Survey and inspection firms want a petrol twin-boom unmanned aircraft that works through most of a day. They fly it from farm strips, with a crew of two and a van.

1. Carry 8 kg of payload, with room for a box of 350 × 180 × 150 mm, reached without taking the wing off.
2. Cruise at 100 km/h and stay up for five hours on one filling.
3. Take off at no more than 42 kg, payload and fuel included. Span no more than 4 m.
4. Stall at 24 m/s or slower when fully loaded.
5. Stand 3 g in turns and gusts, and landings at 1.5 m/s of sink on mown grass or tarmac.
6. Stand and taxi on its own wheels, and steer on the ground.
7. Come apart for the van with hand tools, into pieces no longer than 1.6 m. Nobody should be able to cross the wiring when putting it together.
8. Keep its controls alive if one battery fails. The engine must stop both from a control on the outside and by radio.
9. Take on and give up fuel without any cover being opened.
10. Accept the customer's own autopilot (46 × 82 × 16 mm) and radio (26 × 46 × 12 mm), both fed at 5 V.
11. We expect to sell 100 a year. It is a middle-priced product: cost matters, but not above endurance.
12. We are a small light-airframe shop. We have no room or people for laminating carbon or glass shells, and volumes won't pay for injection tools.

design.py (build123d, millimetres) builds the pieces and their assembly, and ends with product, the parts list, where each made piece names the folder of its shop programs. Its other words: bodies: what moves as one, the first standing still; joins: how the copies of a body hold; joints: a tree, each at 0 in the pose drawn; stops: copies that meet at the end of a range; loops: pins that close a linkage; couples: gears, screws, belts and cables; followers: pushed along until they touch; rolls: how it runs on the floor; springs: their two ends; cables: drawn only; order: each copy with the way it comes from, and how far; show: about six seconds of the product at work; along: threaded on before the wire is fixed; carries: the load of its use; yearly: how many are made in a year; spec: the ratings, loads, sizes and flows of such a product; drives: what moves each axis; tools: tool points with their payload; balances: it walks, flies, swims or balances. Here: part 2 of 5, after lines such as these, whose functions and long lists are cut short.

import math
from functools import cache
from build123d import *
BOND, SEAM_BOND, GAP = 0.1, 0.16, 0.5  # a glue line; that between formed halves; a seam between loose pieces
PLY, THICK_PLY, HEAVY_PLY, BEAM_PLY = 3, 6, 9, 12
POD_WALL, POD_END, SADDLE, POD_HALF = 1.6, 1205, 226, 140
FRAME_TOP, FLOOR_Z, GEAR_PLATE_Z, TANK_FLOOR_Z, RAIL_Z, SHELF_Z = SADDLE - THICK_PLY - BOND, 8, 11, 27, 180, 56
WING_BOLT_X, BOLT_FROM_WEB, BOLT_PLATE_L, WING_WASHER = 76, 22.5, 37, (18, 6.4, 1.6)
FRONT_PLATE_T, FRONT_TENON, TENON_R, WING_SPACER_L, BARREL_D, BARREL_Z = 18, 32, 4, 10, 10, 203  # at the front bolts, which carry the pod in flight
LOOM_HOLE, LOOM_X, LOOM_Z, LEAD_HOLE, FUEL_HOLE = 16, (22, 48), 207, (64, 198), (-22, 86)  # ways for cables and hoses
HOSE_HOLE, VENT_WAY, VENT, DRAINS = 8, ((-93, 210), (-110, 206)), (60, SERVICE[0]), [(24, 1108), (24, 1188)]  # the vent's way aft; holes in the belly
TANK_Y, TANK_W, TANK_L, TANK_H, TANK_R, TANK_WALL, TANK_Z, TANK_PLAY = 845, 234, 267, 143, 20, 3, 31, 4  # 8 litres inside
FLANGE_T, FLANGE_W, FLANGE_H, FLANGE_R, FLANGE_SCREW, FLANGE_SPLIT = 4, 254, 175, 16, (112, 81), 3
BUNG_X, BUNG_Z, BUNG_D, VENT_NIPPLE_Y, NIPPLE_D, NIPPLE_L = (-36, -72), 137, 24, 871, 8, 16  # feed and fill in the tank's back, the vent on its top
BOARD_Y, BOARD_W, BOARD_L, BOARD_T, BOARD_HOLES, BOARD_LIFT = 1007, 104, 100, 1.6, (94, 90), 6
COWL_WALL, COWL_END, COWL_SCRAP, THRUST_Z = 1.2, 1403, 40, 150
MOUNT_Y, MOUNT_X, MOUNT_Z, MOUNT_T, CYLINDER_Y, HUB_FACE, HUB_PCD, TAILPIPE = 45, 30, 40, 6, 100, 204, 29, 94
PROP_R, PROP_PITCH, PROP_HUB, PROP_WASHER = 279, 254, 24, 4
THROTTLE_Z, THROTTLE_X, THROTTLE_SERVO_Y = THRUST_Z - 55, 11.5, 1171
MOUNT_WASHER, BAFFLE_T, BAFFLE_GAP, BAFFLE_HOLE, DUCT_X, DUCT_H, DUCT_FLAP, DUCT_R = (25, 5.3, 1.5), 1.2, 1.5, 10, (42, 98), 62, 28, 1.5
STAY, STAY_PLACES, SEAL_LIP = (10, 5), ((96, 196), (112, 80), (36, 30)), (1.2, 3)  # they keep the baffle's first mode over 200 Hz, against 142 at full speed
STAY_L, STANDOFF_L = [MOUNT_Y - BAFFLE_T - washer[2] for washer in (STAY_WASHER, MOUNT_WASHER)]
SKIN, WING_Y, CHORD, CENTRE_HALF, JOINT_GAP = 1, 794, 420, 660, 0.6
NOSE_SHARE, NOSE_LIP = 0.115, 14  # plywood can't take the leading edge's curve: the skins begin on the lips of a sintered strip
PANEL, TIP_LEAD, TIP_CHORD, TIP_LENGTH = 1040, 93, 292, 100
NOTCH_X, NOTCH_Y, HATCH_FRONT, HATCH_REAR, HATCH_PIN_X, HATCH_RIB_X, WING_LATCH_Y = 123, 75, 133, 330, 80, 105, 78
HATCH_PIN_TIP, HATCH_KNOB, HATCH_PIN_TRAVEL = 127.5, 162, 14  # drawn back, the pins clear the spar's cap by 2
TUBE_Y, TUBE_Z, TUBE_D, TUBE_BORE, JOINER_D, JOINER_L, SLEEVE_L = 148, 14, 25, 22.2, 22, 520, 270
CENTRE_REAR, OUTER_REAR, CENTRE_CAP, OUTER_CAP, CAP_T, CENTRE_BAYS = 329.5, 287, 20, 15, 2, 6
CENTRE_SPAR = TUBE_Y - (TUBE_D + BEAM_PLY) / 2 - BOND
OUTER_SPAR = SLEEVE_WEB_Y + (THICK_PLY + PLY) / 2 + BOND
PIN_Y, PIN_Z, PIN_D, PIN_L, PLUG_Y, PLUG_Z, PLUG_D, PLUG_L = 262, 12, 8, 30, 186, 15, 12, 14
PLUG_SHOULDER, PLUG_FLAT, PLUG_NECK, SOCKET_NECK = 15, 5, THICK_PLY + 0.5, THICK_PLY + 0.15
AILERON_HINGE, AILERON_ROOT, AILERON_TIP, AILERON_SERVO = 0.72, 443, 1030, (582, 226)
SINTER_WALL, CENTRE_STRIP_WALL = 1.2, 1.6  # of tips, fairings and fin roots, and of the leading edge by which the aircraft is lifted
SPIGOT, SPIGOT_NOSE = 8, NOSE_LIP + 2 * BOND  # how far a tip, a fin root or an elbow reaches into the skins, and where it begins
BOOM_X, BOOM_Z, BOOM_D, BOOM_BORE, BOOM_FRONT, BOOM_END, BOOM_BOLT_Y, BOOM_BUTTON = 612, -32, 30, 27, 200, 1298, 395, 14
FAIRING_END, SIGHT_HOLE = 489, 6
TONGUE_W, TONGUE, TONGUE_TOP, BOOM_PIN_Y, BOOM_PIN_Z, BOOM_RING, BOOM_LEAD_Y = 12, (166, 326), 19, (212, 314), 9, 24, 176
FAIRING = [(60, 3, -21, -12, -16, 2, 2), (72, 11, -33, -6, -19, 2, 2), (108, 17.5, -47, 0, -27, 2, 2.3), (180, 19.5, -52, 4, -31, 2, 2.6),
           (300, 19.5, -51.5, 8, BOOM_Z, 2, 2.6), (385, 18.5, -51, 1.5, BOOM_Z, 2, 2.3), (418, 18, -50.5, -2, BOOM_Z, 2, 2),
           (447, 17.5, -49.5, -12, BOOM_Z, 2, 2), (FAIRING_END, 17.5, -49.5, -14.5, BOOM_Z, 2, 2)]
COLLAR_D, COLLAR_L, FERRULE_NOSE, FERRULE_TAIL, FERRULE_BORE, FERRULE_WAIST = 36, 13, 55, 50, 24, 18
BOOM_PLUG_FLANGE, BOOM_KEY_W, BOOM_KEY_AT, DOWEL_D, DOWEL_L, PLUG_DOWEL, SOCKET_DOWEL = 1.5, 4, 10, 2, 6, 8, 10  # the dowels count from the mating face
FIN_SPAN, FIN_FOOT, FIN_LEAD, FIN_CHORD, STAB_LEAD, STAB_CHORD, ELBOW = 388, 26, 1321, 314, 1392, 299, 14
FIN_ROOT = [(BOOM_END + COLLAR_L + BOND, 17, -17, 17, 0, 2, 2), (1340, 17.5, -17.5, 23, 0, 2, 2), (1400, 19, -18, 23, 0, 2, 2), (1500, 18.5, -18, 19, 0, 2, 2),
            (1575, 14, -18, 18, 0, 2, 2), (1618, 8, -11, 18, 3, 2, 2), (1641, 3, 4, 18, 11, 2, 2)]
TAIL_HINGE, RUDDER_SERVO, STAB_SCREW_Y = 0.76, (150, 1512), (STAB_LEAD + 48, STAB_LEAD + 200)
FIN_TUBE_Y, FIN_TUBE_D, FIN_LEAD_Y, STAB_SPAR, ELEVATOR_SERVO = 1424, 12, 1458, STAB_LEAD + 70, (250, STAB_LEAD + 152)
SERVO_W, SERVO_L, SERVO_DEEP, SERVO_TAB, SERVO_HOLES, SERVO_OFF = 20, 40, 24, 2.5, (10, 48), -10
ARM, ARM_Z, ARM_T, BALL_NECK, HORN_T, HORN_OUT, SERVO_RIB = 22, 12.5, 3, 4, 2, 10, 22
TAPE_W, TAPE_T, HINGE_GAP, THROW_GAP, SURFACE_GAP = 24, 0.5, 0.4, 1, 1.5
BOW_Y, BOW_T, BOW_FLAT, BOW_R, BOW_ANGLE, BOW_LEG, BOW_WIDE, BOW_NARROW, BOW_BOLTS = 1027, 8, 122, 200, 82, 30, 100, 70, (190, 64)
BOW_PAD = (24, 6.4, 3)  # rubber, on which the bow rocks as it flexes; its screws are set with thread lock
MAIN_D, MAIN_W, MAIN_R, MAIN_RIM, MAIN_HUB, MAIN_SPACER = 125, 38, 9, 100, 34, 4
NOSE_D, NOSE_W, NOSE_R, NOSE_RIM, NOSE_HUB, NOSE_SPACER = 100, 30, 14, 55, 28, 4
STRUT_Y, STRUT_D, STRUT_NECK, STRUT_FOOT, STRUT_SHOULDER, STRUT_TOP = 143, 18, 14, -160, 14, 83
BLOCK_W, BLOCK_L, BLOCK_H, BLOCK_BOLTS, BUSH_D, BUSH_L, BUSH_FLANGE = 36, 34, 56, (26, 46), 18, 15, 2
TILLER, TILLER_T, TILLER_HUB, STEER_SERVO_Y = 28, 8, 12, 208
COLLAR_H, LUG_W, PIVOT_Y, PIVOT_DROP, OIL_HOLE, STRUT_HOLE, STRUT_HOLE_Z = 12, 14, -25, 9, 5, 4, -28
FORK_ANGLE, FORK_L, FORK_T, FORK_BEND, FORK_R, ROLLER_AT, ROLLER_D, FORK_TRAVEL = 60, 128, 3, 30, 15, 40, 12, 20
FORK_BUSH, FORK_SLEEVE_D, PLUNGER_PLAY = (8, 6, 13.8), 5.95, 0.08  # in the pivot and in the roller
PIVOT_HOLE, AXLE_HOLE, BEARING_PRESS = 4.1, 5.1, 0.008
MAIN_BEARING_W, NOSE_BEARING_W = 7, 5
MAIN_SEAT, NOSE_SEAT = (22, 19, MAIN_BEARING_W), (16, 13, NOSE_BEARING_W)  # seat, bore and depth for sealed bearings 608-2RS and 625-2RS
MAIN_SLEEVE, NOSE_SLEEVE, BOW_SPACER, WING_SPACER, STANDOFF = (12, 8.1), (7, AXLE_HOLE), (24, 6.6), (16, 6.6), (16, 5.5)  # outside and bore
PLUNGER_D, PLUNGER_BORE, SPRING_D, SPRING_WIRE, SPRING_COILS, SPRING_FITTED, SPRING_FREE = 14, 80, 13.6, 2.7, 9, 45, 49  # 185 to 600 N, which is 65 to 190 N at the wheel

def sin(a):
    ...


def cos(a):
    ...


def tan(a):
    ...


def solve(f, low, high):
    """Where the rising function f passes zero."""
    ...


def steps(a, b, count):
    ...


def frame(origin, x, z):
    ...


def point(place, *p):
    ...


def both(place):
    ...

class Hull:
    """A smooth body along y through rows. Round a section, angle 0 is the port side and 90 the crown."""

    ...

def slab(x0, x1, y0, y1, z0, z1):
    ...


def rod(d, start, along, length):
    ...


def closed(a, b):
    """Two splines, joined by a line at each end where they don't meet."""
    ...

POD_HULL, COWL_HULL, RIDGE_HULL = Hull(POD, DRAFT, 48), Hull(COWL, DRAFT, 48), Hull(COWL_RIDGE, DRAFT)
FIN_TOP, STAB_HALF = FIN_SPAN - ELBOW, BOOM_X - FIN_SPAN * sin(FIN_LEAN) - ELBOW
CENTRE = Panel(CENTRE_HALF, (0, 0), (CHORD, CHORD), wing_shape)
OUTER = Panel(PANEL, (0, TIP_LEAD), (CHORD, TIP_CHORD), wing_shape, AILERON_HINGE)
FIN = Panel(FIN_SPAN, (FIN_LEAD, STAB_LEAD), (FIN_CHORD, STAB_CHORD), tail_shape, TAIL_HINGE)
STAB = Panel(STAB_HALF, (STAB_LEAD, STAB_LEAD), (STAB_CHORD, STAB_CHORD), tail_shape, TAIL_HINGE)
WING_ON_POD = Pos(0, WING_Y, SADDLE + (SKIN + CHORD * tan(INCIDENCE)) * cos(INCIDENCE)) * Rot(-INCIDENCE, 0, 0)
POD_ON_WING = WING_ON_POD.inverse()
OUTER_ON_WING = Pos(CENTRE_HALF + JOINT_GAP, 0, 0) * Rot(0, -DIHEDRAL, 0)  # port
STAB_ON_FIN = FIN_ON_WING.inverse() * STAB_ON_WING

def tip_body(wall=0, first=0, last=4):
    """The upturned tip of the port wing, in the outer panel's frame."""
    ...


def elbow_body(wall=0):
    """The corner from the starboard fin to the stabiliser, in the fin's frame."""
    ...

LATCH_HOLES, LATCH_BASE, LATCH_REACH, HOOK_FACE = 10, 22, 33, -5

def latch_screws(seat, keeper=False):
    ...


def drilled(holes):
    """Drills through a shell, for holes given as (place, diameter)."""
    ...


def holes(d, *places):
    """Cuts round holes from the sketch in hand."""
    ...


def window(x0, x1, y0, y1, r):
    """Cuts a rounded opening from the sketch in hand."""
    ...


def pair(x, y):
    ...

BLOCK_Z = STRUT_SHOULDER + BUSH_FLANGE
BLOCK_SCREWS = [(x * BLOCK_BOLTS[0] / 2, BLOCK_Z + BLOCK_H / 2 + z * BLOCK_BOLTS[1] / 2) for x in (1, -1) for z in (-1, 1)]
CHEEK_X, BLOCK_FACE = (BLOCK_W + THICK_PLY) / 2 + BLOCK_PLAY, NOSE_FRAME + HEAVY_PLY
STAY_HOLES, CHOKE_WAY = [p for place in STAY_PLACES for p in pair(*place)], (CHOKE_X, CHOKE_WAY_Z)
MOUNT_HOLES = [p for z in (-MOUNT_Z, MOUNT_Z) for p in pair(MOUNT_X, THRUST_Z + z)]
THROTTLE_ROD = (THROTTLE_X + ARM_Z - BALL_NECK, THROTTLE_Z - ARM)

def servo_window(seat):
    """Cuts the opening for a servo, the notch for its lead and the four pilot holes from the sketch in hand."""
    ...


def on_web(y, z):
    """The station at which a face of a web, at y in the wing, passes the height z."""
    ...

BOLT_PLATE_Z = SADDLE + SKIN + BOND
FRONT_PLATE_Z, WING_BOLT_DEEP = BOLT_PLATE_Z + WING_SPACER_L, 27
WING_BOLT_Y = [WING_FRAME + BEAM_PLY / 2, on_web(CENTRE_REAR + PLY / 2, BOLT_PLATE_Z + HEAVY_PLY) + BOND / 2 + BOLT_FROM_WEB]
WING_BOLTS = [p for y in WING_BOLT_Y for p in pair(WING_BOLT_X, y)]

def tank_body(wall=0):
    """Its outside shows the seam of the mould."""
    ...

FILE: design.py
TANK_ON_POD = Pos(0, TANK_Y + TANK_L / 2, TANK_Z + TANK_H / 2)
# for the vent's nipple and the two bungs
TANK_HOLES = [(TANK_ON_POD.inverse() * place, d) for place, d in ((Pos(VENT_WAY[0][0], VENT_NIPPLE_Y, TANK_Z + TANK_H), NIPPLE_D),
                                                                  *[(Pos(x, TANK_Y + TANK_L, BUNG_Z) * Rot(-90, 0, 0), BUNG_D) for x in BUNG_X])]


def make_tank():
    with BuildPart() as tank:
        add(tank_body())
        add(tank_body(TANK_WALL), mode=Mode.SUBTRACT)
        add(drilled(TANK_HOLES), mode=Mode.SUBTRACT)
    return tank.part


def make_tank_flange():
    """An L. Two are pushed against the tank from opposite corners, whatever size it has shrunk to, and are welded on."""
    x, z = TANK_W / 2 + BOND, TANK_H / 2 + BOND
    with BuildPart() as flange:
        with BuildSketch():
            RectangleRounded(FLANGE_W, FLANGE_H, FLANGE_R)
            window(-FLANGE_W, x, -FLANGE_H, z, TANK_R + BOND)
            with Locations((0, FLANGE_SPLIT - z)):
                Rectangle(2 * FLANGE_W, FLANGE_H, align=(Align.CENTER, Align.MAX), mode=Mode.SUBTRACT)
            holes(3.2, *pair(*FLANGE_SCREW))
        extrude(amount=FLANGE_T)
    return flange.part


def make_power_board():
    with BuildPart() as board:
        with BuildSketch():
            RectangleRounded(BOARD_W, BOARD_L, 3)
            with GridLocations(*BOARD_HOLES, 2, 2):
                Circle(1.6, mode=Mode.SUBTRACT)
        extrude(amount=BOARD_T)
    return board.part


def tube(outer, bore, length):
    with BuildPart() as piece:
        with BuildSketch():
            Circle(outer / 2)
            Circle(bore / 2, mode=Mode.SUBTRACT)
        extrude(amount=length)
    return piece.part


def make_engine_standoff():
    return tube(*STANDOFF, STANDOFF_L)


def make_baffle_stay():
    """Ties the baffle's rim to the firewall"""
    return tube(*STAY, STAY_L)


BAFFLE_Y, CARB_FEED, SENSOR_WAY = POD_END + MOUNT_Y, (0, THROTTLE_Z - 5), (0, 210)


def cowl_section(y, gap):
    """What lies gap inside the cowling at station y, as a face in (x, z)."""
    rings = [[hull.point(y, a, COWL_WALL + gap) for a in range(0, 360, 6)] for hull in (COWL_HULL, RIDGE_HULL)]
    with BuildSketch() as section:
        add([Face(Wire([Edge.make_spline([Vector(p.X, p.Z) for p in ring], periodic=True)])) for ring in rings])
    return section.face()


def baffle_outline(tongue):
    """The baffle seen from the front; the two flaps of each duct reach this far in from where their bends begin."""
    root, wide = DUCT_H / 2 + BAFFLE_T + DUCT_R, DUCT_X[1] - DUCT_X[0]
    with BuildSketch() as plate:
        add(cowl_section(BAFFLE_Y, BAFFLE_GAP))
        with Locations(*pair(sum(DUCT_X) / 2, THRUST_Z)):
            Rectangle(wide + 2, 2 * (root - tongue), mode=Mode.SUBTRACT)
            with GridLocations(wide + 1.5, 1, 2, 1):
                Rectangle(1.5, 2 * root + 2, mode=Mode.SUBTRACT)
        holes(5.5, *MOUNT_HOLES)
        holes(LOOM_HOLE + 2, (THROTTLE_ROD[0], THROTTLE_ROD[1] + 1))
        holes(4.5, *STAY_HOLES)
        holes(BAFFLE_HOLE, CARB_FEED, SENSOR_WAY, CHOKE_WAY)
        holes(24, (0, THROTTLE_Z - 43))  # cold air for the carburettor
    return plate.face()


def make_baffle():
    """Shuts the cowling, so that the air from the scoops has to go through the cylinders' fins"""
    with BuildPart() as baffle:
        with BuildSketch(Plane.XZ):
            add(baffle_outline(0))
        extrude(amount=BAFFLE_T)
        for side in (1, -1):
            with BuildSketch(*[Plane.YZ.offset(x) for x in (DUCT_X[0], -DUCT_X[1])]):
                with Locations((DUCT_R, THRUST_Z + side * (DUCT_H / 2 + BAFFLE_T + DUCT_R))):
                    Circle(DUCT_R + BAFFLE_T)
                    Circle(DUCT_R, mode=Mode.SUBTRACT)
                    Rectangle(10, 10, align=(Align.MAX, Align.MAX if side > 0 else Align.MIN), mode=Mode.INTERSECT)
                with Locations((DUCT_R + DUCT_FLAP / 2, THRUST_Z + side * (DUCT_H + BAFFLE_T) / 2)):
                    Rectangle(DUCT_FLAP, BAFFLE_T)
            extrude(amount=DUCT_X[1] - DUCT_X[0])
    return baffle.part


HUB_BOLTS = [(HUB_PCD / 2 * cos(a), HUB_PCD / 2 * sin(a)) for a in range(45, 360, 90)]


def make_propeller_washer():
    with BuildPart() as washer:
        with BuildSketch():
            Circle(22)
            holes(10.2, (0, 0))
            holes(5.5, *HUB_BOLTS)
        extrude(amount=PROP_WASHER)
    return washer.part


# ================================================================ wing and tail
LINING = SKIN + BOND


class Web:
    """A spar web across the ribs, which it meets at half their depth; a main spar has a carbon cap, cap wide, above and below."""

    def __init__(self, panel, y, x0, x1, cap=0, wall=LINING, thick=PLY):
        self.panel, self.y, self.x0, self.x1, self.cap, self.capped, self.wall, self.thick = panel, y, x0, x1, cap, cap > 0, wall, thick

    def edge(self, x, side):
        """The height of its upper or lower edge."""
        wide, x0, x1 = self.cap or self.thick, self.x0, self.x1
        at = lambda v: side * min(side * self.panel.z(v, self.y + d * wide / 2, side, self.wall) for d in (-1, 1))
        return at(x0) + (at(x1) - at(x0)) * (x - x0) / (x1 - x0) - side * (CAP_T + BOND / 2) * self.capped

    def middle(self, x):
        return (self.edge(x, 1) + self.edge(x, -1)) / 2

    def cap_at(self, side):
        a, b = [Vector(x, self.y, self.edge(x, side) + side * (CAP_T + BOND) / 2) for x in (self.x0, self.x1)]
        return frame((a + b) / 2, b - a, (b - a).cross(Vector(0, 1, 0)))

    def piece(self, ribs, openings=()):
        """ribs: (x, thickness); openings: (x, z, width, height)."""
        with BuildPart() as web:
            with BuildSketch(Plane.XZ):
                Polygon(*[(x, self.edge(x, side)) for x, side in ((self.x0, -1), (self.x1, -1), (self.x1, 1), (self.x0, 1))], align=None)
                for x, thick in ribs:
                    with Locations((x, self.middle(x))):
                        Rectangle(thick + 2 * BOND, 60, align=(Align.CENTER, Align.MIN), mode=Mode.SUBTRACT)
                for x, z, wide, high in openings:
                    with Locations((x, z)):
                        if wide == high:
                            Circle(wide / 2, mode=Mode.SUBTRACT)
                        else:
                            RectangleRounded(wide, high, 1, mode=Mode.SUBTRACT)
            extrude(amount=self.thick / 2, both=True)
        return web.part


def flatted(d, flat):
    """A connector's section: round, with a flat toward -x."""
    ends = [(-flat, s * math.sqrt(d * d / 4 - flat * flat)) for s in (-1, 1)]
    return Face(Wire([Edge.make_three_point_arc(ends[0], (d / 2, 0), ends[1]), Edge.make_line(*ends[::-1])]))


def rib(panel, x, thick=PLY, rear=None, webs=(), slots=(), bores=(), plates=(), plugs=(), wall=LINING + BOND / 2):
    """A rib at x, about its own middle plane, from behind the nose strip.
    slots: (front, rear); bores: (y, z, d); plates: (place, front, rear, low, high) of what is let into it; plugs: (y, z) of a connector's D hole."""
    flat = lambda side: [Vector(p.Y, p.Z) for p in panel.curve(x, side, wall, panel.lead(x + thick / 2) + NOSE_LIP + BOND, rear or panel.lead(x) + panel.chord(x) - 16)]
    with BuildPart() as piece:
        with BuildSketch(Plane.YZ):
            add(Face(closed(flat(-1), flat(1))))
            for web in webs:
                with Locations((web.y, web.middle(x) + BOND)):
                    Rectangle(web.thick + 2 * BOND, 60, align=(Align.CENTER, Align.MAX), mode=Mode.SUBTRACT)
                    if web is CENTRE_WEB:  # the slot opens into the tube's bore, and leaves no feather edge
                        Rectangle(TUBE_Y - web.y, 10, align=(Align.MIN, Align.MAX), mode=Mode.SUBTRACT)
                for side in (1, -1) * web.capped:
                    with Locations((web.y, web.edge(x, side) + side * (10 - BOND))):
                        Rectangle(web.cap + 2 * BOND, 20, mode=Mode.SUBTRACT)
            for a, b in slots:
                high = round(0.45 * min(panel.z(x, y, 1) - panel.z(x, y, -1) for y in (a + 8, b - 8)))
                with Locations(((a + b) / 2, panel.mid(x, (a + b) / 2) + 1.5 * bool(plates))):
                    SlotOverall(b - a, high - 3 * bool(plates), math.degrees(math.atan2(panel.mid(x, b) - panel.mid(x, a), b - a)), mode=Mode.SUBTRACT)
            for y, z, d in bores:
                holes(d, (y, z))
            for y, z in plugs:
                add(Pos(y, z) * flatted(PLUG_D + 0.3, PLUG_FLAT + BOND), mode=Mode.SUBTRACT)
            for place, a, b, low, high in plates:
                corners = [point(place, 0, y, z) for y, z in ((a - 0.2, high + 0.15), (a - 0.2, low - 0.15), (b + 0.2, low - 0.15), (b + 0.2, high + 0.15))]
                add(Face(Wire.make_polygon([(p.Y, p.Z) for p in corners])), mode=Mode.SUBTRACT)
        extrude(amount=thick / 2, both=True)
    return piece.part


def cut_outs(*openings):
    """Openings through a skin along z, each (x0, x1, y0, y1, corner radius)."""
    with BuildPart() as cutter:
        with BuildSketch():
            for x0, x1, y0, y1, r in openings:
                with Locations(((x0 + x1) / 2, (y0 + y1) / 2)):
                    RectangleRounded(x1 - x0, y1 - y0, r)
        extrude(amount=60, both=True)
    return cutter.part


def skin(panel, x0, x1, side, openings=(), bores=(), nose=None, rear=None):
    with BuildPart() as piece:
        add(panel.skin(x0, x1, side, nose, rear))
        if openings:
            add(cut_outs(*openings), mode=Mode.SUBTRACT)
        if bores:
            add(drilled(bores), mode=Mode.SUBTRACT)
    return piece.part


def nose_strip(panel, x0, x1, wall=SINTER_WALL):
    """A channel with closed ends; the skins are glued onto its two lips."""
    hollow = lambda x: closed(*[panel.curve(x, side, LINING + wall, rear=panel.lead(x) + NOSE_LIP + 1, first=0.7 * NOSE_SHARE) for side in (1, -1)])
    with BuildPart() as strip:
        add(panel.nose(x0, x1))
        add(Solid.make_loft([hollow(x0 + wall), hollow(x1 - wall)], ruled=True), mode=Mode.SUBTRACT)
    return strip.part


def servo_opening(x, y):
    return x - 12, x + 12, y + SERVO_OFF - 29, y + SERVO_OFF + 29, 2


def servo_plate_in(panel, servo):
    return [(panel.servo_at(*servo), SERVO_OFF - 34, SERVO_OFF + 34, -THICK_PLY, 9)]


def make_servo_plate():
    """Let into two ribs"""
    with BuildPart() as plate:
        with BuildSketch():
            with Locations((0, SERVO_OFF)):
                Rectangle(2 * SERVO_RIB + PLY, 68)
            servo_window(Pos(0, 0))
        extrude(amount=-THICK_PLY)
    return plate.part


def control_surface(panel, x0, x1, servo):
    """A hollow flap, open from end to end, so that the powder is blown through. The hinge tape is glued under its lip, and the horn into a slot in its boss."""
    horn = panel.horn_at(servo).position
    chord = min(panel.chord(x) for x in (x0, x1)) * (1 - panel.hinge)
    with BuildPart() as flap:
        add(panel.solid(x0, x1, front=TAPE_W / 2 + 0.5))
        lip = lambda x: closed(*[panel.curve(x, 1, wall, panel.hinge_y(x) + HINGE_GAP, panel.hinge_y(x) + TAPE_W / 2 + 0.5) for wall in (0, SKIN)])
        add(Solid.make_loft([lip(x0), lip(x1)], ruled=True))
        add(panel.solid(x0 - 1, x1 + 1, SKIN, front=TAPE_W / 2 + 1.7, rear=chord - 14).cut(Pos(horn) * slab(-4, 4, 0, 38, 0, 60)), mode=Mode.SUBTRACT)
        add(Pos(horn) * slab(-HORN_T / 2 - BOND, HORN_T / 2 + BOND, 16 - BOND, 36 + BOND, 0, 17.5 + BOND), mode=Mode.SUBTRACT)
    return flap.part


def make_horn():
    with BuildPart() as horn:
        with BuildSketch(Plane.YZ):
            with BuildLine():
                Polyline((0, 4.5), (16, 9), (16, 17.5), (36, 17.5), (36, 9), (0, -4.5))
                ThreePointArc((0, -4.5), (-4.5, 0), (0, 4.5))
            make_face()
            holes(3.2, (0, 0))
        extrude(amount=HORN_T / 2, both=True)
    return horn.part


def make_hinge_tape(length):
    """Nylon cloth, bonded under the skin of the panel and of its flap."""
    with BuildPart() as tape:
        Box(length, TAPE_W - 2, TAPE_T)
    return tape.part


# ---- centre section
NOTCH_WEB = Web(CENTRE, NOTCH_Y + GAP + PLY / 2, BOND - NOTCH_X, NOTCH_X - BOND)
CENTRE_WEB = Web(CENTRE, CENTRE_SPAR, -CENTRE_HALF, CENTRE_HALF, CENTRE_CAP, thick=BEAM_PLY)
CENTRE_REAR_WEB = Web(CENTRE, CENTRE_REAR, -CENTRE_HALF, CENTRE_HALF)
SIDE_RIB_X, JOINT_RIB_X = NOTCH_X + HEAVY_PLY / 2, CENTRE_HALF - THICK_PLY / 2
BOOM_RIB_X = [BOOM_X + s * ((TONGUE_W + THICK_PLY) / 2 + BOND) for s in (-1, 1)]
CENTRE_RIB_X = steps(SIDE_RIB_X, BOOM_RIB_X[0], CENTRE_BAYS)[1:-1]  # close, because the skins carry the tail's moment from the booms to the pod
CENTRE_RIBS = [(s * x, t) for places, t in (([SIDE_RIB_X], HEAVY_PLY), (CENTRE_RIB_X, PLY), ([*BOOM_RIB_X, JOINT_RIB_X], THICK_PLY)) for x in places for s in (1, -1)]
PLATE_HALF = NOTCH_X + HEAVY_PLY + 4
HATCH_PIN_Z = CENTRE.z(0, 157, 1) - 8
HATCH_FINGER_Z = CENTRE.z(0, CENTRE_REAR, 1) - 9
WING_LATCH = CENTRE.seat(CENTRE_HALF - LATCH_BASE, WING_LATCH_Y, 1) * Rot(0, 0, -90)
WING_KEEPER = OUTER.seat(solve(lambda x: HOOK_FACE + 0.8 - point((OUTER_ON_WING * OUTER.seat(x, WING_LATCH_Y, 1) * Rot(0, 0, -90)).inverse() * WING_LATCH,
                                                                 0, LATCH_REACH, 3).Y, 0, 25), WING_LATCH_Y, 1) * Rot(0, 0, -90)
NOTCH = (-NOTCH_X, NOTCH_X, -20, NOTCH_Y + GAP, 2)
COWL_NOTCH = (-88, 88, POD_END - WING_Y - 0.5, CHORD + 20, 2)
CENTRE_TOP_OPENINGS = [NOTCH, COWL_NOTCH, (-NOTCH_X, NOTCH_X, HATCH_FRONT, HATCH_REAR, 2)]

CENTRE_TOP_HOLES = [*[(POD_ON_WING * Pos(x, y, point(WING_ON_POD, 0, y - WING_Y, CENTRE.z(0, y - WING_Y, 1)).Z), 11) for x, y in WING_BOLTS],
                    *[(q, 2.4) for p in latch_screws(WING_LATCH) for q in both(p)], *[(p, SIGHT_HOLE) for p in both(CENTRE.seat(BOOM_X, BOOM_BOLT_Y - 8, 1))]]
CENTRE_BOTTOM_OPENINGS = [NOTCH, COWL_NOTCH, (-100, 100, 165, 312, 15),
                          *[(x - TONGUE_W / 2 - 0.3, x + TONGUE_W / 2 + 0.3, TONGUE[0] - 0.3, TONGUE[1] + 0.3, 3) for x in (BOOM_X, -BOOM_X)]]
CENTRE_BOTTOM_HOLES = [(POD_ON_WING * Pos(x, y, SADDLE) * Rot(180, 0, 0), 6.6) for x, y in WING_BOLTS]
HATCH_HALF = NOTCH_X - 0.8
HATCH_SLOTS = [(x - 2.2, x + 2.2, HATCH_KNOB - 2, HATCH_KNOB + HATCH_PIN_TRAVEL + 2, 2) for x in (HATCH_PIN_X, -HATCH_PIN_X)]
TUBE_HOLE = (TUBE_Y, TUBE_Z, TUBE_D + 2 * BOND)


def make_centre_top_skin():
    return skin(CENTRE, -CENTRE_HALF, CENTRE_HALF, 1, CENTRE_TOP_OPENINGS, CENTRE_TOP_HOLES)


def make_centre_bottom_skin():
    return skin(CENTRE, -CENTRE_HALF, CENTRE_HALF, -1, CENTRE_BOTTOM_OPENINGS, CENTRE_BOTTOM_HOLES)


def make_centre_nose_strip():
    return nose_strip(CENTRE, (NOTCH_X - CENTRE_HALF) / 2, (CENTRE_HALF - NOTCH_X) / 2, CENTRE_STRIP_WALL)


def make_hatch():
    return skin(CENTRE, -HATCH_HALF, HATCH_HALF, 1, HATCH_SLOTS, nose=HATCH_FRONT + GAP, rear=HATCH_REAR - GAP - CHORD)


def make_hatch_rib():
    """Its finger hooks into the rear spar"""
    front, rear, z = HATCH_FRONT + 8, CENTRE_REAR - 5, HATCH_FINGER_Z
    top = [(p.Y, p.Z) for p in CENTRE.curve(0, 1, LINING, front, rear)[::4]]
    with BuildPart() as piece:
        with BuildSketch(Plane.YZ):
            with BuildLine():
                Spline(*top)
                Polyline(top[-1], (rear, z + 2), (rear + 8, z + 2), (rear + 8, z - 2), (rear - 12, z - 2), (top[3][0], top[3][1] - 10), (front, top[0][1] - 9), top[0])
            make_face()
        extrude(amount=PLY / 2, both=True)
    return piece.part


def make_centre_spar():
    """Its web is as thick as the joiners' shear and the caps' glue need. Outside the hatch the cross tube is glued along its back; inboard of the joiners it is lightened."""
    pins = [(x, HATCH_PIN_Z - 0.3, 4, 4) for x in (HATCH_PIN_X, -HATCH_PIN_X)]
    bays = [(a, b) for a, b in zip([SIDE_RIB_X, *CENTRE_RIB_X], CENTRE_RIB_X) if b < CENTRE_HALF - JOINER_L / 2]
    places = [-95, -55, 0, 55, 95, *[s * ((a + b) / 2 + d) for a, b in bays for d in (-16, 16) for s in (1, -1)]]
    return CENTRE_WEB.piece(CENTRE_RIBS, [*pins, *[(x, TUBE_Z, 20, 20) for x in places]])


def make_centre_rear_spar():
    return CENTRE_REAR_WEB.piece(CENTRE_RIBS, [(x, HATCH_FINGER_Z - 0.8, PLY + 0.8, 6) for x in (HATCH_RIB_X, -HATCH_RIB_X)])


def make_notch_web():
    return NOTCH_WEB.piece([])


def make_side_rib():
    """The front bolt plate goes through a closed mortise; the rear one, which the pod presses upward, lies in a notch."""
    front, rear = [POD_ON_WING * Pos(0, y, z) for y, z in zip(WING_BOLT_Y, (FRONT_PLATE_Z, BOLT_PLATE_Z))]
    plates = [(front, -FRONT_TENON / 2, FRONT_TENON / 2, 0, FRONT_PLATE_T), (rear, -BOLT_FROM_WEB - 0.3, BOLT_PLATE_L - BOLT_FROM_WEB, -9, HEAVY_PLY)]
    return rib(CENTRE, 0, HEAVY_PLY, webs=[CENTRE_WEB, CENTRE_REAR_WEB], slots=[(172, 230), (238, 276), (284, 320)], bores=[TUBE_HOLE], plates=plates)


def make_centre_rib():
    return rib(CENTRE, 0, webs=[CENTRE_WEB, CENTRE_REAR_WEB], slots=[(34, 112), (170, 250), (260, 316)], bores=[TUBE_HOLE])


def make_boom_rib():
    """Two of them hold a fairing's tongue between them, pinned at both ends"""
    return rib(CENTRE, 0, THICK_PLY, webs=[CENTRE_WEB, CENTRE_REAR_WEB], slots=[(34, 112)],
               bores=[TUBE_HOLE, (BOOM_LEAD_Y + 5, PLUG_Z, 18), *[(y, BOOM_PIN_Z, PIN_D + 2 * BOND) for y in BOOM_PIN_Y]])


def make_joint_rib():
    return rib(CENTRE, 0, THICK_PLY, webs=[CENTRE_WEB, CENTRE_REAR_WEB], slots=[(40, 108)],
               bores=[TUBE_HOLE, (PIN_Y, PIN_Z, PIN_D + 0.2)], plugs=[(PLUG_Y, PLUG_Z)])


def make_front_bolt_plate():
    """The pod hangs from it; it is glued to the spar, and its tenons go through both side ribs"""
    front, rear = on_web(NOTCH_WEB.y + PLY / 2, FRONT_PLATE_Z + FRONT_PLATE_T) + BOND / 2, on_web(CENTRE_SPAR - CENTRE_WEB.thick / 2, FRONT_PLATE_Z) - BOND / 2
    with BuildPart() as plate:
        with BuildSketch() as outline:
            with Locations((0, (front + rear) / 2 - WING_BOLT_Y[0])):
                Rectangle(2 * (NOTCH_X - TENON_R), rear - front)
            Rectangle(2 * PLATE_HALF, FRONT_TENON)
            fillet([v for v in outline.vertices() if abs(v.X) < NOTCH_X and abs(v.Y) < FRONT_TENON / 2 + 1], TENON_R)
            holes(6.6, *pair(WING_BOLT_X, 0))
        extrude(amount=FRONT_PLATE_T)
    return plate.part


def make_wing_spacer():
    return tube(*WING_SPACER, WING_SPACER_L)


def make_bolt_plate():
    """For the rear bolts; it is glued to the rear spar and to both side ribs"""
    with BuildPart() as plate:
        with BuildSketch():
            with Locations((0, BOLT_PLATE_L / 2 - BOLT_FROM_WEB)):
                Rectangle(2 * PLATE_HALF, BOLT_PLATE_L)
            holes(6.6, *pair(WING_BOLT_X, 0))
        extrude(amount=HEAVY_PLY)
    return plate.part


def make_cross_tube():
    """Crosses the hatch opening, and takes the outer panels' joiners in its ends."""
    return tube(TUBE_D, TUBE_BORE, 2 * CENTRE_HALF)


BOOM_SEAT = BOOM_Z - BOOM_D / 2 - 2.5


def make_boom_fairing():
    """A thin shell. Three solid rings hold the boom, one at its bolt and the others each under a pin of the tongue that stands between the boom ribs"""
    hull = Hull(FAIRING, count=24)
    under = CENTRE.curve(-40, -1, -BOND, 40)
    lid = [under[-1], Vector(-40, CHORD + 1, under[-1].Z), Vector(-40, CHORD + 1, 30), Vector(-40, 40, 30), under[0]]
    wing = Solid.extrude(Face(Wire([Edge.make_spline(under), *Wire.make_polygon(lid, close=False).edges()])), (80, 0, 0))
    rings = [slab(-30, 30, a, b, -60, 20) for a, b in ((BOOM_FRONT - PLUG_L, BOOM_FRONT + BOOM_RING), (TONGUE[1] - BOOM_RING, TONGUE[1]), (BOOM_BOLT_Y - 6, BOOM_BOLT_Y + 6))]
    with BuildPart() as fairing:
        add(hull.solid(count=40))
        add(wing, mode=Mode.SUBTRACT)
        with BuildSketch(Plane.XY.offset(-15)):
            with Locations((0, sum(TONGUE) / 2)):
                RectangleRounded(TONGUE_W, TONGUE[1] - TONGUE[0], 3)
        extrude(amount=15 + TONGUE_TOP)
        add([slab(-10, 10, TONGUE[0] - 1, BOOM_FRONT - 4, -2, 30), *[rod(PIN_D + 2 * BOND, (-10, y, BOOM_PIN_Z), (1, 0, 0), 20) for y in BOOM_PIN_Y]], mode=Mode.SUBTRACT)
        add(rod(BOOM_D + 0.3, (0, BOOM_FRONT, BOOM_Z), (0, 1, 0), 300), mode=Mode.SUBTRACT)
        add(Solid.make_cone(BOOM_D / 2, BOOM_D / 2 + 1, 1, Plane((0, FAIRING_END - 0.8, BOOM_Z), z_dir=(0, 1, 0))), mode=Mode.SUBTRACT)
        add(hull.solid(SINTER_WALL, 82, CHORD + 18, 33).cut(Pos(0, 1, -SINTER_WALL) * wing, *rings), mode=Mode.SUBTRACT)
        key = slab(-BOOM_KEY_W / 2, BOOM_KEY_W / 2, 0, BOOM_END, BOOM_Z + BOOM_KEY_AT + BOND, 0)
        add(rod(FERRULE_BORE, (0, BOOM_FRONT + 1, BOOM_Z), (0, -1, 0), PLUG_L + 2).cut(key), mode=Mode.SUBTRACT)  # the plug's seat
        with BuildSketch(Plane.XY.offset(BOOM_Z)):  # the tail's leads come down the first slot
            with Locations((0, BOOM_LEAD_Y)):
                SlotOverall(15, 8, 90)
            with Locations((0, sum(BOOM_PIN_Y) / 2)):
                SlotOverall(60, 8, 90)
        extrude(amount=TONGUE_TOP - BOOM_Z + 1, mode=Mode.SUBTRACT)
        add([rod(4.5, (0, BOOM_BOLT_Y, -60), (0, 0, 1), 30), rod(9, (0, BOOM_BOLT_Y, BOOM_SEAT), (0, 0, -1), 5),
             rod(5, (0, BOOM_BOLT_Y, BOOM_Z), (0, 0, 1), 40)], mode=Mode.SUBTRACT)
    return fairing.part


# ---- outer panels; the port one is drawn
OUTER_END = PANEL - SPIGOT - 1
OUTER_WEB, OUTER_REAR_WEB = Web(OUTER, OUTER_SPAR, 0, OUTER_END, OUTER_CAP), Web(OUTER, OUTER_REAR, 0, OUTER_END, wall=SKIN)
OUTER_RIBS = [(THICK_PLY / 2, THICK_PLY), (SLEEVE_L - 5, HEAVY_PLY), (AILERON_ROOT - 6, PLY), (AILERON_SERVO[0] - SERVO_RIB, PLY),
              (AILERON_SERVO[0] + SERVO_RIB, PLY), (815, PLY), (OUTER_END - 10, PLY)]
OUTER_TOP_HOLES = [(p, 2.4) for p in latch_screws(WING_KEEPER, True)]


def flap_gap(panel, x0, x1, side):
    front = min(panel.hinge_y(x0), panel.hinge_y(x1)) - (HINGE_GAP if side > 0 else THROW_GAP)
    return x0 - SURFACE_GAP, x1 + SURFACE_GAP, front, front + 130, 2


OUTER_TOP_OPENINGS = [flap_gap(OUTER, AILERON_ROOT, AILERON_TIP, 1)]
OUTER_BOTTOM_OPENINGS = [flap_gap(OUTER, AILERON_ROOT, AILERON_TIP, -1), servo_opening(*AILERON_SERVO)]


@cache
def make_port_top_skin():
    return skin(OUTER, 0, PANEL, 1, OUTER_TOP_OPENINGS, OUTER_TOP_HOLES)


@cache
def make_port_bottom_skin():
    return skin(OUTER, 0, PANEL, -1, OUTER_BOTTOM_OPENINGS)


def make_outer_rib(number):
    x, thick = OUTER_RIBS[number - 1]
    level = lambda y, z, d: (y, point(OUTER_ON_WING.inverse(), CENTRE_HALF + JOINT_GAP + x, y, z).Z, d)
    bores = [level(*TUBE_HOLE)] * (number < 3) + [level(PIN_Y, PIN_Z, PIN_D + 0.2)] * (number == 1)
    slots = [(OUTER.lead(x) + 32, (TUBE_Y - 36) if number < 3 else OUTER_SPAR - 14)] * (number < 7) + [(OUTER_SPAR + (24 if number == 2 else 9), 250)] * (number > 1)
    return rib(OUTER, x, thick, OUTER_REAR + PLY / 2 + 0.01 - BOND if number > 3 else None, [OUTER_WEB, OUTER_REAR_WEB], slots, bores,
               servo_plate_in(OUTER, AILERON_SERVO) * (number in (4, 5)), [level(PLUG_Y, PLUG_Z, PLUG_D)[:2]] * (number == 1), wall=LINING + (1.5 if number == 1 else 0.5) * BOND)


def make_outer_spar():
    return OUTER_WEB.piece(OUTER_RIBS)


def make_outer_rear_spar():
    return OUTER_REAR_WEB.piece(OUTER_RIBS)


def make_sleeve_web():
    """Fills the gap between the joiner's sleeve and the spar, from cap to cap, and carries the panel's moment from one to the other"""
    x0, x1 = THICK_PLY + BOND, OUTER_RIBS[1][0] - HEAVY_PLY / 2 - BOND
    with BuildPart() as web:
        with BuildSketch(Plane.XZ):
            Polygon(*[(x, OUTER_WEB.edge(x, side)) for x, side in ((x0, -1), (x1, -1), (x1, 1), (x0, 1))], align=None)
        extrude(amount=THICK_PLY / 2, both=True)
    return web.part


@cache
def make_port_inner_nose_strip():
    return nose_strip(OUTER, 0, (PANEL - BOND) / 2)


@cache
def make_port_outer_nose_strip():
    return nose_strip(OUTER, (PANEL + BOND) / 2, PANEL)


def make_joiner_sleeve():
    return tube(TUBE_D, TUBE_BORE, SLEEVE_L)


@cache
def make_port_wing_tip():
    with BuildPart() as tip:
        add(tip_body())
        add(OUTER.solid(PANEL - SPIGOT, PANEL + BOND, LINING, nose=SPIGOT_NOSE, rear=-3))
        add(tip_body(SINTER_WALL, 0.06, 2.9), mode=Mode.SUBTRACT)
        add(OUTER.solid(PANEL - SPIGOT - 1, PANEL + 3, 2.6, nose=SPIGOT_NOSE + 3, rear=-5), mode=Mode.SUBTRACT)
    return tip.part


@cache
def make_port_aileron():
    return control_surface(OUTER, AILERON_ROOT, AILERON_TIP, AILERON_SERVO)


# ---- tail; the starboard fin and the port elevator are drawn
RUDDER = (FIN_FOOT + SURFACE_GAP, FIN_TOP - SURFACE_GAP)
ELEVATOR = (1, STAB_HALF - 20)  # short of the rudders' sweep
AILERON_TAPE, RUDDER_TAPE, ELEVATOR_TAPE = AILERON_TIP - AILERON_ROOT - 4, RUDDER[1] - RUDDER[0] - 16, ELEVATOR[1] - ELEVATOR[0] - 4
FIN_RIB_X = [RUDDER_SERVO[0] - SERVO_RIB, RUDDER_SERVO[0] + SERVO_RIB, 280]
FIN_TUBE = (-10, FIN_SPAN)
REAR_WEB_AT = -15  # from the hinge line
STAB_WEB = Web(STAB, STAB_SPAR, -STAB_HALF + THICK_PLY + BOND, STAB_HALF - THICK_PLY - BOND)
STAB_REAR_WEB = Web(STAB, STAB.hinge_y(0) + REAR_WEB_AT, STAB_WEB.x0, STAB_WEB.x1)
STAB_RIB_X = [0, *[s * (ELEVATOR_SERVO[0] + d) for s in (1, -1) for d in (-SERVO_RIB, SERVO_RIB)]]
STAB_PLUG_Y = STAB_LEAD + 100
FIN_OPENINGS = [servo_opening(*RUDDER_SERVO)]
STAB_TOP_OPENINGS = [flap_gap(STAB, -ELEVATOR[1], ELEVATOR[1], 1)]
STAB_BOTTOM_OPENINGS = [flap_gap(STAB, -ELEVATOR[1], ELEVATOR[1], -1), *[servo_opening(s * ELEVATOR_SERVO[0], ELEVATOR_SERVO[1]) for s in (1, -1)]]


@cache
def make_starboard_fin_outer_skin():
    return skin(FIN, FIN_FOOT + BOND, FIN_TOP, 1, rear=-HINGE_GAP)


@cache
def make_starboard_fin_inner_skin():
    return skin(FIN, FIN_FOOT + BOND, FIN_TOP, -1, FIN_OPENINGS, rear=-THROW_GAP)


def make_fin_nose_strip():
    return nose_strip(FIN, FIN_FOOT + BOND, FIN_TOP)


def make_fin_rib(number):
    x = FIN_RIB_X[number - 1]
    return rib(FIN, x, PLY, FIN.hinge_y(x) + REAR_WEB_AT - PLY / 2 - 0.35, slots=[(FIN.lead(x) + 30, FIN_TUBE_Y - 12)] * (number < 3),
               bores=[(FIN_TUBE_Y, 0, FIN_TUBE_D + 2 * BOND), (FIN_LEAD_Y, 3, 12)], plates=servo_plate_in(FIN, RUDDER_SERVO) * (number < 3), wall=LINING + 1.5 * BOND)


FIN_WEB_ENDS = [Vector(x, FIN.hinge_y(x) + REAR_WEB_AT, 0) for x in (FIN_FOOT + 0.5, FIN_TOP - 0.5)]
FIN_WEB_AT = frame(FIN_WEB_ENDS[0], FIN_WEB_ENDS[1] - FIN_WEB_ENDS[0], (0, 0, 1))


def make_fin_rear_spar():
    low, high = [FIN.z(p.X, p.Y + PLY / 2, 1, LINING) for p in FIN_WEB_ENDS]
    length = (FIN_WEB_ENDS[1] - FIN_WEB_ENDS[0]).length
    with BuildPart() as web:
        with BuildSketch(Plane.XZ):
            Polygon((0, -low), (length, -high), (length, high), (0, low), align=None)
        extrude(amount=PLY / 2, both=True)
    return web.part


def make_fin_root():
    """The streamlined socket at the boom's end; the same piece serves both fins."""
    hull, upright = Hull(FIN_ROOT, count=24), Rot(0, 90, 0)
    boss = rod(FIN_TUBE_D + 4, (-30, FIN_TUBE_Y, 0), (1, 0, 0), 70).fuse(slab(-30, 40, FIN_TUBE_Y - 0.7, FIN_TUBE_Y + 0.7, -25, 25))  # and its web
    sleeve = slab(-20, BOOM_BORE / 2 + 2, BOOM_END, BOOM_END + COLLAR_L + FERRULE_TAIL + 3, -20, 20)
    with BuildPart() as root:
        add(upright * hull.solid())
        add(FIN.solid(8, FIN_FOOT))
        add(FIN.solid(FIN_FOOT, FIN_FOOT + SPIGOT, LINING + BOND, nose=SPIGOT_NOSE, rear=REAR_WEB_AT - 3))
        add((upright * hull.solid(SINTER_WALL, BOOM_END + COLLAR_L + FERRULE_TAIL + 2, 1622)).cut(boss), mode=Mode.SUBTRACT)
        add(FIN.solid(6, FIN_FOOT + SPIGOT + 1, LINING + SINTER_WALL, nose=SPIGOT_NOSE + 3, rear=REAR_WEB_AT - 5).cut(boss, sleeve), mode=Mode.SUBTRACT)
        add([rod(BOOM_BORE + 0.2, (0, BOOM_END, 0), (0, 1, 0), COLLAR_L + FERRULE_TAIL + 0.5), rod(FERRULE_BORE, (0, BOOM_END, 0), (0, 1, 0), COLLAR_L + FERRULE_TAIL + 5),
             rod(FIN_TUBE_D + 0.2, (FIN_TUBE[0], FIN_TUBE_Y, 0), (1, 0, 0), 60)], mode=Mode.SUBTRACT)
    return root.part


ELBOW_GRIP = 14


@cache
def make_starboard_fin_elbow():
    along = lambda d, y, start, length: STAB_ON_FIN * rod(d, (-STAB_HALF - start, y, 0), (-1, 0, 0), length)
    boss = rod(FIN_TUBE_D + 5, (FIN_TOP - 20, FIN_TUBE_Y, 0), (1, 0, 0), 60)
    wall = STAB_ON_FIN * slab(-STAB_HALF - PLUG_L - 1.5, 1 - STAB_HALF, STAB_PLUG_Y - PLUG_FLAT - 2, STAB_PLUG_Y + 9.5, -9.5, 20)  # holds the elevator's plug
    with BuildPart() as elbow:
        add(elbow_body())
        add(FIN.solid(FIN_TOP - SPIGOT, FIN_TOP + BOND, LINING + BOND, nose=SPIGOT_NOSE, rear=REAR_WEB_AT - 3))
        add(elbow_body(2).cut(*[along(11, y, -1, 50) for y in STAB_SCREW_Y], boss, wall), mode=Mode.SUBTRACT)
        with BuildSketch(Plane(STAB_ON_FIN * frame((1 - STAB_HALF, STAB_PLUG_Y, 0), (0, 1, 0), (-1, 0, 0)))):  # its flat clocks the plug, and its floor stops it
            add(flatted(PLUG_SHOULDER + 2 * BOND, PLUG_FLAT + BOND))
        extrude(amount=1 + PLUG_L + BOND / 2, mode=Mode.SUBTRACT)
        add(along(8, STAB_PLUG_Y, 0, PLUG_L + 2), mode=Mode.SUBTRACT)
        add(FIN.solid(FIN_TOP - SPIGOT - 1, FIN_TOP + 2 * BOND, 3.2, nose=SPIGOT_NOSE + 4, rear=REAR_WEB_AT - 7).cut(boss), mode=Mode.SUBTRACT)
        add([c for y in STAB_SCREW_Y for c in (along(4.5, y, -1, 30), along(7.6, y, ELBOW_GRIP, 30))], mode=Mode.SUBTRACT)
        add(rod(FIN_TUBE_D + 0.2, (FIN_TOP - 30, FIN_TUBE_Y, 0), (1, 0, 0), FIN_TUBE[1] - FIN_TOP + 30.2), mode=Mode.SUBTRACT)
    return elbow.part


@cache
def make_starboard_rudder():
    return control_surface(FIN, *RUDDER, RUDDER_SERVO)


@cache
def make_port_elevator():
    return control_surface(STAB, *ELEVATOR, ELEVATOR_SERVO)


def make_stabiliser_top_skin():
    return skin(STAB, -STAB_HALF + BOND, STAB_HALF - BOND, 1, STAB_TOP_OPENINGS)


def make_stabiliser_bottom_skin():
    return skin(STAB, -STAB_HALF + BOND, STAB_HALF - BOND, -1, STAB_BOTTOM_OPENINGS)


def make_stabiliser_nose_strip():
    return nose_strip(STAB, BOND - STAB_HALF / 2, STAB_HALF / 2 - BOND)


def make_stabiliser_spar():
    return STAB_WEB.piece([(x, PLY) for x in STAB_RIB_X])


def make_stabiliser_rear_spar():
    return STAB_REAR_WEB.piece([(x, PLY) for x in STAB_RIB_X])


def make_stabiliser_rib():
    return rib(STAB, ELEVATOR_SERVO[0], PLY, STAB_REAR_WEB.y + PLY / 2 - BOND, [STAB_WEB, STAB_REAR_WEB], [(STAB_LEAD + 26, STAB_SPAR - 9), (STAB_SPAR + 9, STAB_SPAR + 36)],
               plates=servo_plate_in(STAB, ELEVATOR_SERVO))


def make_stabiliser_end_rib():
    return rib(STAB, 0, THICK_PLY, STAB_REAR_WEB.y + 3, slots=[(STAB_PLUG_Y + 16, STAB_SCREW_Y[1] - 18)], bores=[(y, 0, 5.5) for y in STAB_SCREW_Y], plugs=[(STAB_PLUG_Y, 0)])


WAIST_ENDS = (-BOOM_BUTTON - 7, -BOOM_BUTTON + 7)  # the wall stays thick where it is tapped
MATING = BOOM_PLUG_FLANGE + BOND / 2  # from a boom plug's shoulder to its mating face
FERRULE_DOWEL = PLUG_DOWEL - FERRULE_NOSE - MATING
BOOM_DOWELS = (MATING + SOCKET_DOWEL, BOOM_END - BOOM_FRONT - FERRULE_NOSE - MATING - SOCKET_DOWEL)


def make_boom_ferrule():
    """Bonded into the fin's root; its nose plugs into the boom. Along z from the collar's front face."""
    with BuildPart() as ferrule:
        with BuildSketch(Plane.XZ):
            r, waist, cone = FERRULE_BORE / 2, FERRULE_WAIST / 2, (FERRULE_BORE - FERRULE_WAIST) / 2 / tan(59)
            Polygon(*ferrule_profile(), (r, COLLAR_L + FERRULE_TAIL), (r, WAIST_ENDS[1]), (waist, WAIST_ENDS[1] - cone), (waist, WAIST_ENDS[0] + cone), (r, WAIST_ENDS[0]),
                    (r, -FERRULE_NOSE), align=None)
        revolve(axis=Axis.Z)
        add([rod(4, (-20, 0, -BOOM_BUTTON), (1, 0, 0), 40), rod(DOWEL_D + BOND, (0, 0, FERRULE_DOWEL), (0, 1, 0), 20)], mode=Mode.SUBTRACT)
    return ferrule.part


def ferrule_profile():
    nose, tail, collar, end = BOOM_BORE / 2 - 0.05, BOOM_BORE / 2, COLLAR_D / 2, COLLAR_L + FERRULE_TAIL
    return [(nose - 0.5, -FERRULE_NOSE), (nose, 0.5 - FERRULE_NOSE), (nose, 0), (collar - 1, 0), (collar, 1), (collar, COLLAR_L - 1), (collar - 1, COLLAR_L),
            (tail, COLLAR_L), (tail, end - 0.5), (tail - 0.5, end)]


# ================================================================ landing gear
BOW_END, BOW_CORNER, BOW_HOLE = 18, 15, 6.6
AXLE_ON_POD = Pos(BOW_FLAT, BOW_Y, -BOW_R - BOW_T) * Rot(0, BOW_ANGLE, 0) * Pos(BOW_LEG, 0, BOW_R + BOW_T)
STRUT_PLAY, NECK_PLAY = 0.05, 0.12  # the bushes close by 0.04 when they are pressed in
FORK_INSIDE = NOSE_HUB / 2 + NOSE_SPACER
FORK_STEP, FORK_STEP_AT, FORK_HALF = FORK_INSIDE - LUG_W / 2 - BOND, 55, 8
FORK_SLOPE = (FORK_STEP - (2 * FORK_R + FORK_T) * (1 - cos(FORK_BEND))) / sin(FORK_BEND)
TILLER_Z = BLOCK_Z + BLOCK_H + BUSH_FLANGE + 0.2
PLUNGER_Z = STRUT_FOOT - PIVOT_DROP - ROLLER_AT * sin(FORK_ANGLE) + ROLLER_D / 2
PLUNGER_L = STRUT_FOOT + PLUNGER_BORE - SPRING_FITTED - PLUNGER_Z
PLUNGER_TRAVEL = ROLLER_AT * (sin(FORK_ANGLE) - sin(FORK_ANGLE - FORK_TRAVEL))


def make_main_bow():
    bend = Pos(BOW_FLAT, 0, -BOW_R - BOW_T)
    wide = lambda a: BOW_WIDE + (BOW_NARROW - BOW_WIDE) * a / BOW_ANGLE
    with BuildPart() as leg:
        with BuildSketch(Plane.YZ.offset(BOW_FLAT)):
            Rectangle(BOW_WIDE + 10, BOW_T, align=(Align.CENTER, Align.MAX))
        revolve(axis=Axis(bend.position, (0, 1, 0)), revolution_arc=BOW_ANGLE)
        add(Solid.make_loft([bend * Rot(0, a, 0) * Wire.make_rect(wide(a), 3 * BOW_T, Plane.YZ.shift_origin((0, 0, BOW_R + BOW_T / 2)))
                             for a in steps(-3, BOW_ANGLE + 3, 10)]), mode=Mode.INTERSECT)
        with BuildSketch(Plane(Pos(0, -BOW_Y, 0) * AXLE_ON_POD)) as foot:
            with Locations((-BOW_LEG, 0)):
                Rectangle(BOW_LEG + BOW_END, BOW_NARROW, align=(Align.MIN, Align.CENTER))
            fillet(foot.vertices().group_by(Axis.X)[-1], BOW_CORNER)
            holes(MAIN_SLEEVE[1], (0, 0))
        extrude(amount=-BOW_T)
    with BuildPart() as bow:
        with BuildSketch():
            Rectangle(2 * BOW_FLAT, BOW_WIDE)
            with GridLocations(*BOW_BOLTS, 2, 2):
                Circle(BOW_HOLE / 2, mode=Mode.SUBTRACT)
        extrude(amount=-BOW_T)
        add([leg.part, leg.part.mirror(Plane.YZ)])
    return bow.part


def make_bow_spacer():
    return tube(*BOW_SPACER, GEAR_PLATE_Z - BOW_PAD[2])


def turned(*profile):
    with BuildPart() as piece:
        with BuildSketch(Plane.XZ):
            Polygon(*profile, align=None)
        revolve(axis=Axis.Z)
    return piece.part


MAIN_DISH, MAIN_BOSS, MAIN_RIM_WALL = 14, 28, 3
SPOKES, SPOKE_W, SPOKE_END, SPOKE_ROOT_R, SPOKE_END_R = 3, 20, 42, 25, 6


def wheel_hub(rim, wide, seat, bore, deep):
    """With a seat for a bearing in each face."""
    r, s, b = rim / 2, (seat - BEARING_PRESS) / 2, bore / 2
    return turned((s + 0.4, 0), (r - 0.5, 0), (r, 0.5), (r, wide - 0.5), (r - 0.5, wide), (s + 0.4, wide), (s, wide - 0.4), (s, wide - deep),
                  (b, wide - deep), (b, deep), (s, deep), (s, 0.4))

def hub_window():
    """The opening between the two spokes beside -x."""
    with BuildSketch() as opening:
        Circle(SPOKE_END)
        with PolarLocations(0, SPOKES):
            Rectangle(MAIN_RIM, SPOKE_W, align=(Align.MIN, Align.CENTER), mode=Mode.SUBTRACT)
        add(opening.faces().sort_by(Axis.X)[0], mode=Mode.REPLACE)
        fillet(opening.vertices().sort_by(Axis.X)[-1], SPOKE_ROOT_R)
        fillet([v for v in opening.vertices() if Vector(v).length > SPOKE_END - 1], SPOKE_END_R)
    return opening.face()


def make_main_hub():
    opening = hub_window()
    with BuildPart() as hub:
        add(wheel_hub(MAIN_RIM, MAIN_HUB, *MAIN_SEAT))
        with BuildSketch(Plane.XY, Plane.XY.offset(MAIN_HUB - MAIN_DISH)):
            Circle(MAIN_RIM / 2 - MAIN_RIM_WALL)
            Circle(MAIN_BOSS / 2, mode=Mode.SUBTRACT)
        extrude(amount=MAIN_DISH, mode=Mode.SUBTRACT)
        with BuildSketch(), PolarLocations(0, SPOKES):
            add(opening)
        extrude(amount=MAIN_HUB, mode=Mode.SUBTRACT)
    return hub.part


def make_nose_hub():
    return wheel_hub(NOSE_RIM, NOSE_HUB, *NOSE_SEAT)


def make_main_axle_spacer():
    return tube(*MAIN_SLEEVE, MAIN_SPACER)


def make_main_bearing_spacer():
    return tube(*MAIN_SLEEVE, MAIN_HUB - 2 * MAIN_BEARING_W)


def make_nose_axle_spacer():
    return tube(*NOSE_SLEEVE, NOSE_SPACER)


def make_nose_bearing_spacer():
    return tube(*NOSE_SLEEVE, NOSE_HUB - 2 * NOSE_BEARING_W)


def make_fork_roller():
    """Hardened. It turns on its bush, free between the arms, and rolls across the plunger's foot"""
    return tube(ROLLER_D, FORK_BUSH[0], FORK_BUSH[2])


def make_fork_sleeve():
    """The fork's screws clamp the arms against two of these, which are the journals of pivot and roller"""
    return tube(FORK_SLEEVE_D, PIVOT_HOLE, LUG_W + 2 * BOND)


def strut_profile():
    """The collar's seat, the plain bar, and the neck that turns in the bushes."""
    seat, neck, top = (STRUT_D - STRUT_PLAY) / 2, (STRUT_NECK - NECK_PLAY) / 2, STRUT_FOOT + COLLAR_H + 1
    return [(seat - 0.5, STRUT_FOOT), (seat, STRUT_FOOT + 0.5), (seat, top), (STRUT_D / 2, top + 0.5), (STRUT_D / 2, STRUT_SHOULDER), (neck, STRUT_SHOULDER),
            (neck, STRUT_TOP - 0.5), (neck - 0.5, STRUT_TOP)]


def make_nose_strut():
    with BuildPart() as strut:
        add(turned((0, STRUT_FOOT), *strut_profile(), (0, STRUT_TOP)))
        add([rod(PLUNGER_D, (0, 0, STRUT_FOOT), (0, 0, 1), PLUNGER_BORE - 2), rod(PLUNGER_D - 0.25, (0, 0, STRUT_FOOT), (0, 0, 1), PLUNGER_BORE),
             rod(3.1, (-10, 0, STRUT_FOOT + COLLAR_H / 2), (1, 0, 0), 20), rod(4, (0, -10, TILLER_Z + TILLER_T / 2), (0, 1, 0), 20),
             rod(STRUT_HOLE, (0, -10, STRUT_HOLE_Z), (0, 1, 0), 7)], mode=Mode.SUBTRACT)
    return strut.part


def plunger_profile():
    """Its pin guides the spring, and ends the stroke on the floor of the strut's bore."""
    r, pin, end = (PLUNGER_D - PLUNGER_PLAY) / 2, 3.5, PLUNGER_L + SPRING_FITTED - PLUNGER_TRAVEL - 0.05
    return [(r - 0.5, 0), (r, 0.5), (r, PLUNGER_L), (pin, PLUNGER_L), (pin, end - 0.5), (pin - 0.5, end)]


def make_plunger():
    return turned((0, 0), *plunger_profile(), (0, plunger_profile()[-1][1]))


def make_nose_spring():
    return tube(SPRING_D, SPRING_D - 2 * SPRING_WIRE, SPRING_FITTED)


COLLAR_HALF, LUG_DEEP = 13.3, 16  # two screws, tapped into the collar, reach into the strut's wall as pins


def collar_outlines():
    """The collar and its lug, seen from above."""
    with BuildSketch() as body:
        Polygon((COLLAR_HALF, 13), (-COLLAR_HALF, 13), (-COLLAR_HALF, -8), (-11, PIVOT_Y - 13), (11, PIVOT_Y - 13), (COLLAR_HALF, -8), align=None)
        fillet(body.vertices().group_by(Axis.Y)[-1], 8)
        fillet(body.vertices().group_by(Axis.Y)[0], 3)
    with BuildSketch() as lug:
        with Locations((0, PIVOT_Y)):
            RectangleRounded(LUG_W, 16, 2)
    return body.face(), lug.face()


def make_nose_collar():
    body, lug = collar_outlines()
    with BuildPart() as collar:
        extrude(body, COLLAR_H, (0, 0, 1))
        extrude(lug, LUG_DEEP, (0, 0, -1))
        add([rod(STRUT_D, (0, 0, -1), (0, 0, 1), 20), rod(3, (-20, 0, COLLAR_H / 2), (1, 0, 0), 40),
             rod(FORK_BUSH[0], (-20, PIVOT_Y, -PIVOT_DROP), (1, 0, 0), 40), rod(OIL_HOLE, (0, PIVOT_Y, COLLAR_H), (0, 0, -1), COLLAR_H + PIVOT_DROP)], mode=Mode.SUBTRACT)
    return collar.part


def fork_outline(length):
    """A fork arm from its pivot along x; its heel bears under the collar when the leg hangs."""
    heel = [(y * cos(FORK_ANGLE) - PIVOT_DROP * sin(FORK_ANGLE), y * sin(FORK_ANGLE) + PIVOT_DROP * cos(FORK_ANGLE)) for y in (-5, -10)]
    with BuildSketch() as arm:
        with BuildLine():
            Polyline((length, FORK_HALF), (-3, FORK_HALF), *heel, (-9, -FORK_HALF), (length, -FORK_HALF))
            ThreePointArc((length, -FORK_HALF), (length + FORK_HALF, 0), (length, FORK_HALF))
        make_face()
        holes(PIVOT_HOLE, (0, 0), (ROLLER_AT, 0))
        holes(AXLE_HOLE, (length, 0))
    return arm.face()


@cache
def make_port_fork_arm():
    r = FORK_R + FORK_T / 2
    with BuildPart() as arm:
        with BuildSketch() as strip:
            with BuildLine():
                knee = FORK_STEP_AT + r * tan(FORK_BEND / 2)
                FilletPolyline((FORK_T / 2, -20), (FORK_T / 2, knee), (FORK_T / 2 + FORK_STEP, knee + FORK_STEP / tan(FORK_BEND)), (FORK_T / 2 + FORK_STEP, FORK_L + 20), radius=r)
                offset(amount=FORK_T / 2, side=Side.BOTH)
            make_face()
        extrude(amount=20, both=True)
        add(Solid.extrude(Plane.YZ.offset(-5) * fork_outline(FORK_L), (40, 0, 0)), mode=Mode.INTERSECT)
    return arm.part


BLOCK_FRONT = BLOCK_FACE - STRUT_Y


def make_nose_block():
    with BuildPart() as block:
        with BuildSketch():
            with Locations((0, BLOCK_FRONT + BLOCK_L / 2)):
                Rectangle(BLOCK_W, BLOCK_L)
            holes(BUSH_D, (0, 0))
        extrude(amount=BLOCK_H)
        add([rod(4.5, (x, BLOCK_FRONT, z - BLOCK_Z), (0, 1, 0), BLOCK_L) for x, z in BLOCK_SCREWS], mode=Mode.SUBTRACT)
    return block.part


def bush_profile():
    r = (BUSH_D + 0.05) / 2
    return [(r + 2, -BUSH_FLANGE), (r + 2, 0), (r, 0), (r, BUSH_L - 1), (r - 0.4, BUSH_L)]


def make_strut_bush():
    return turned((STRUT_NECK / 2, -BUSH_FLANGE), *bush_profile(), (STRUT_NECK / 2, BUSH_L))
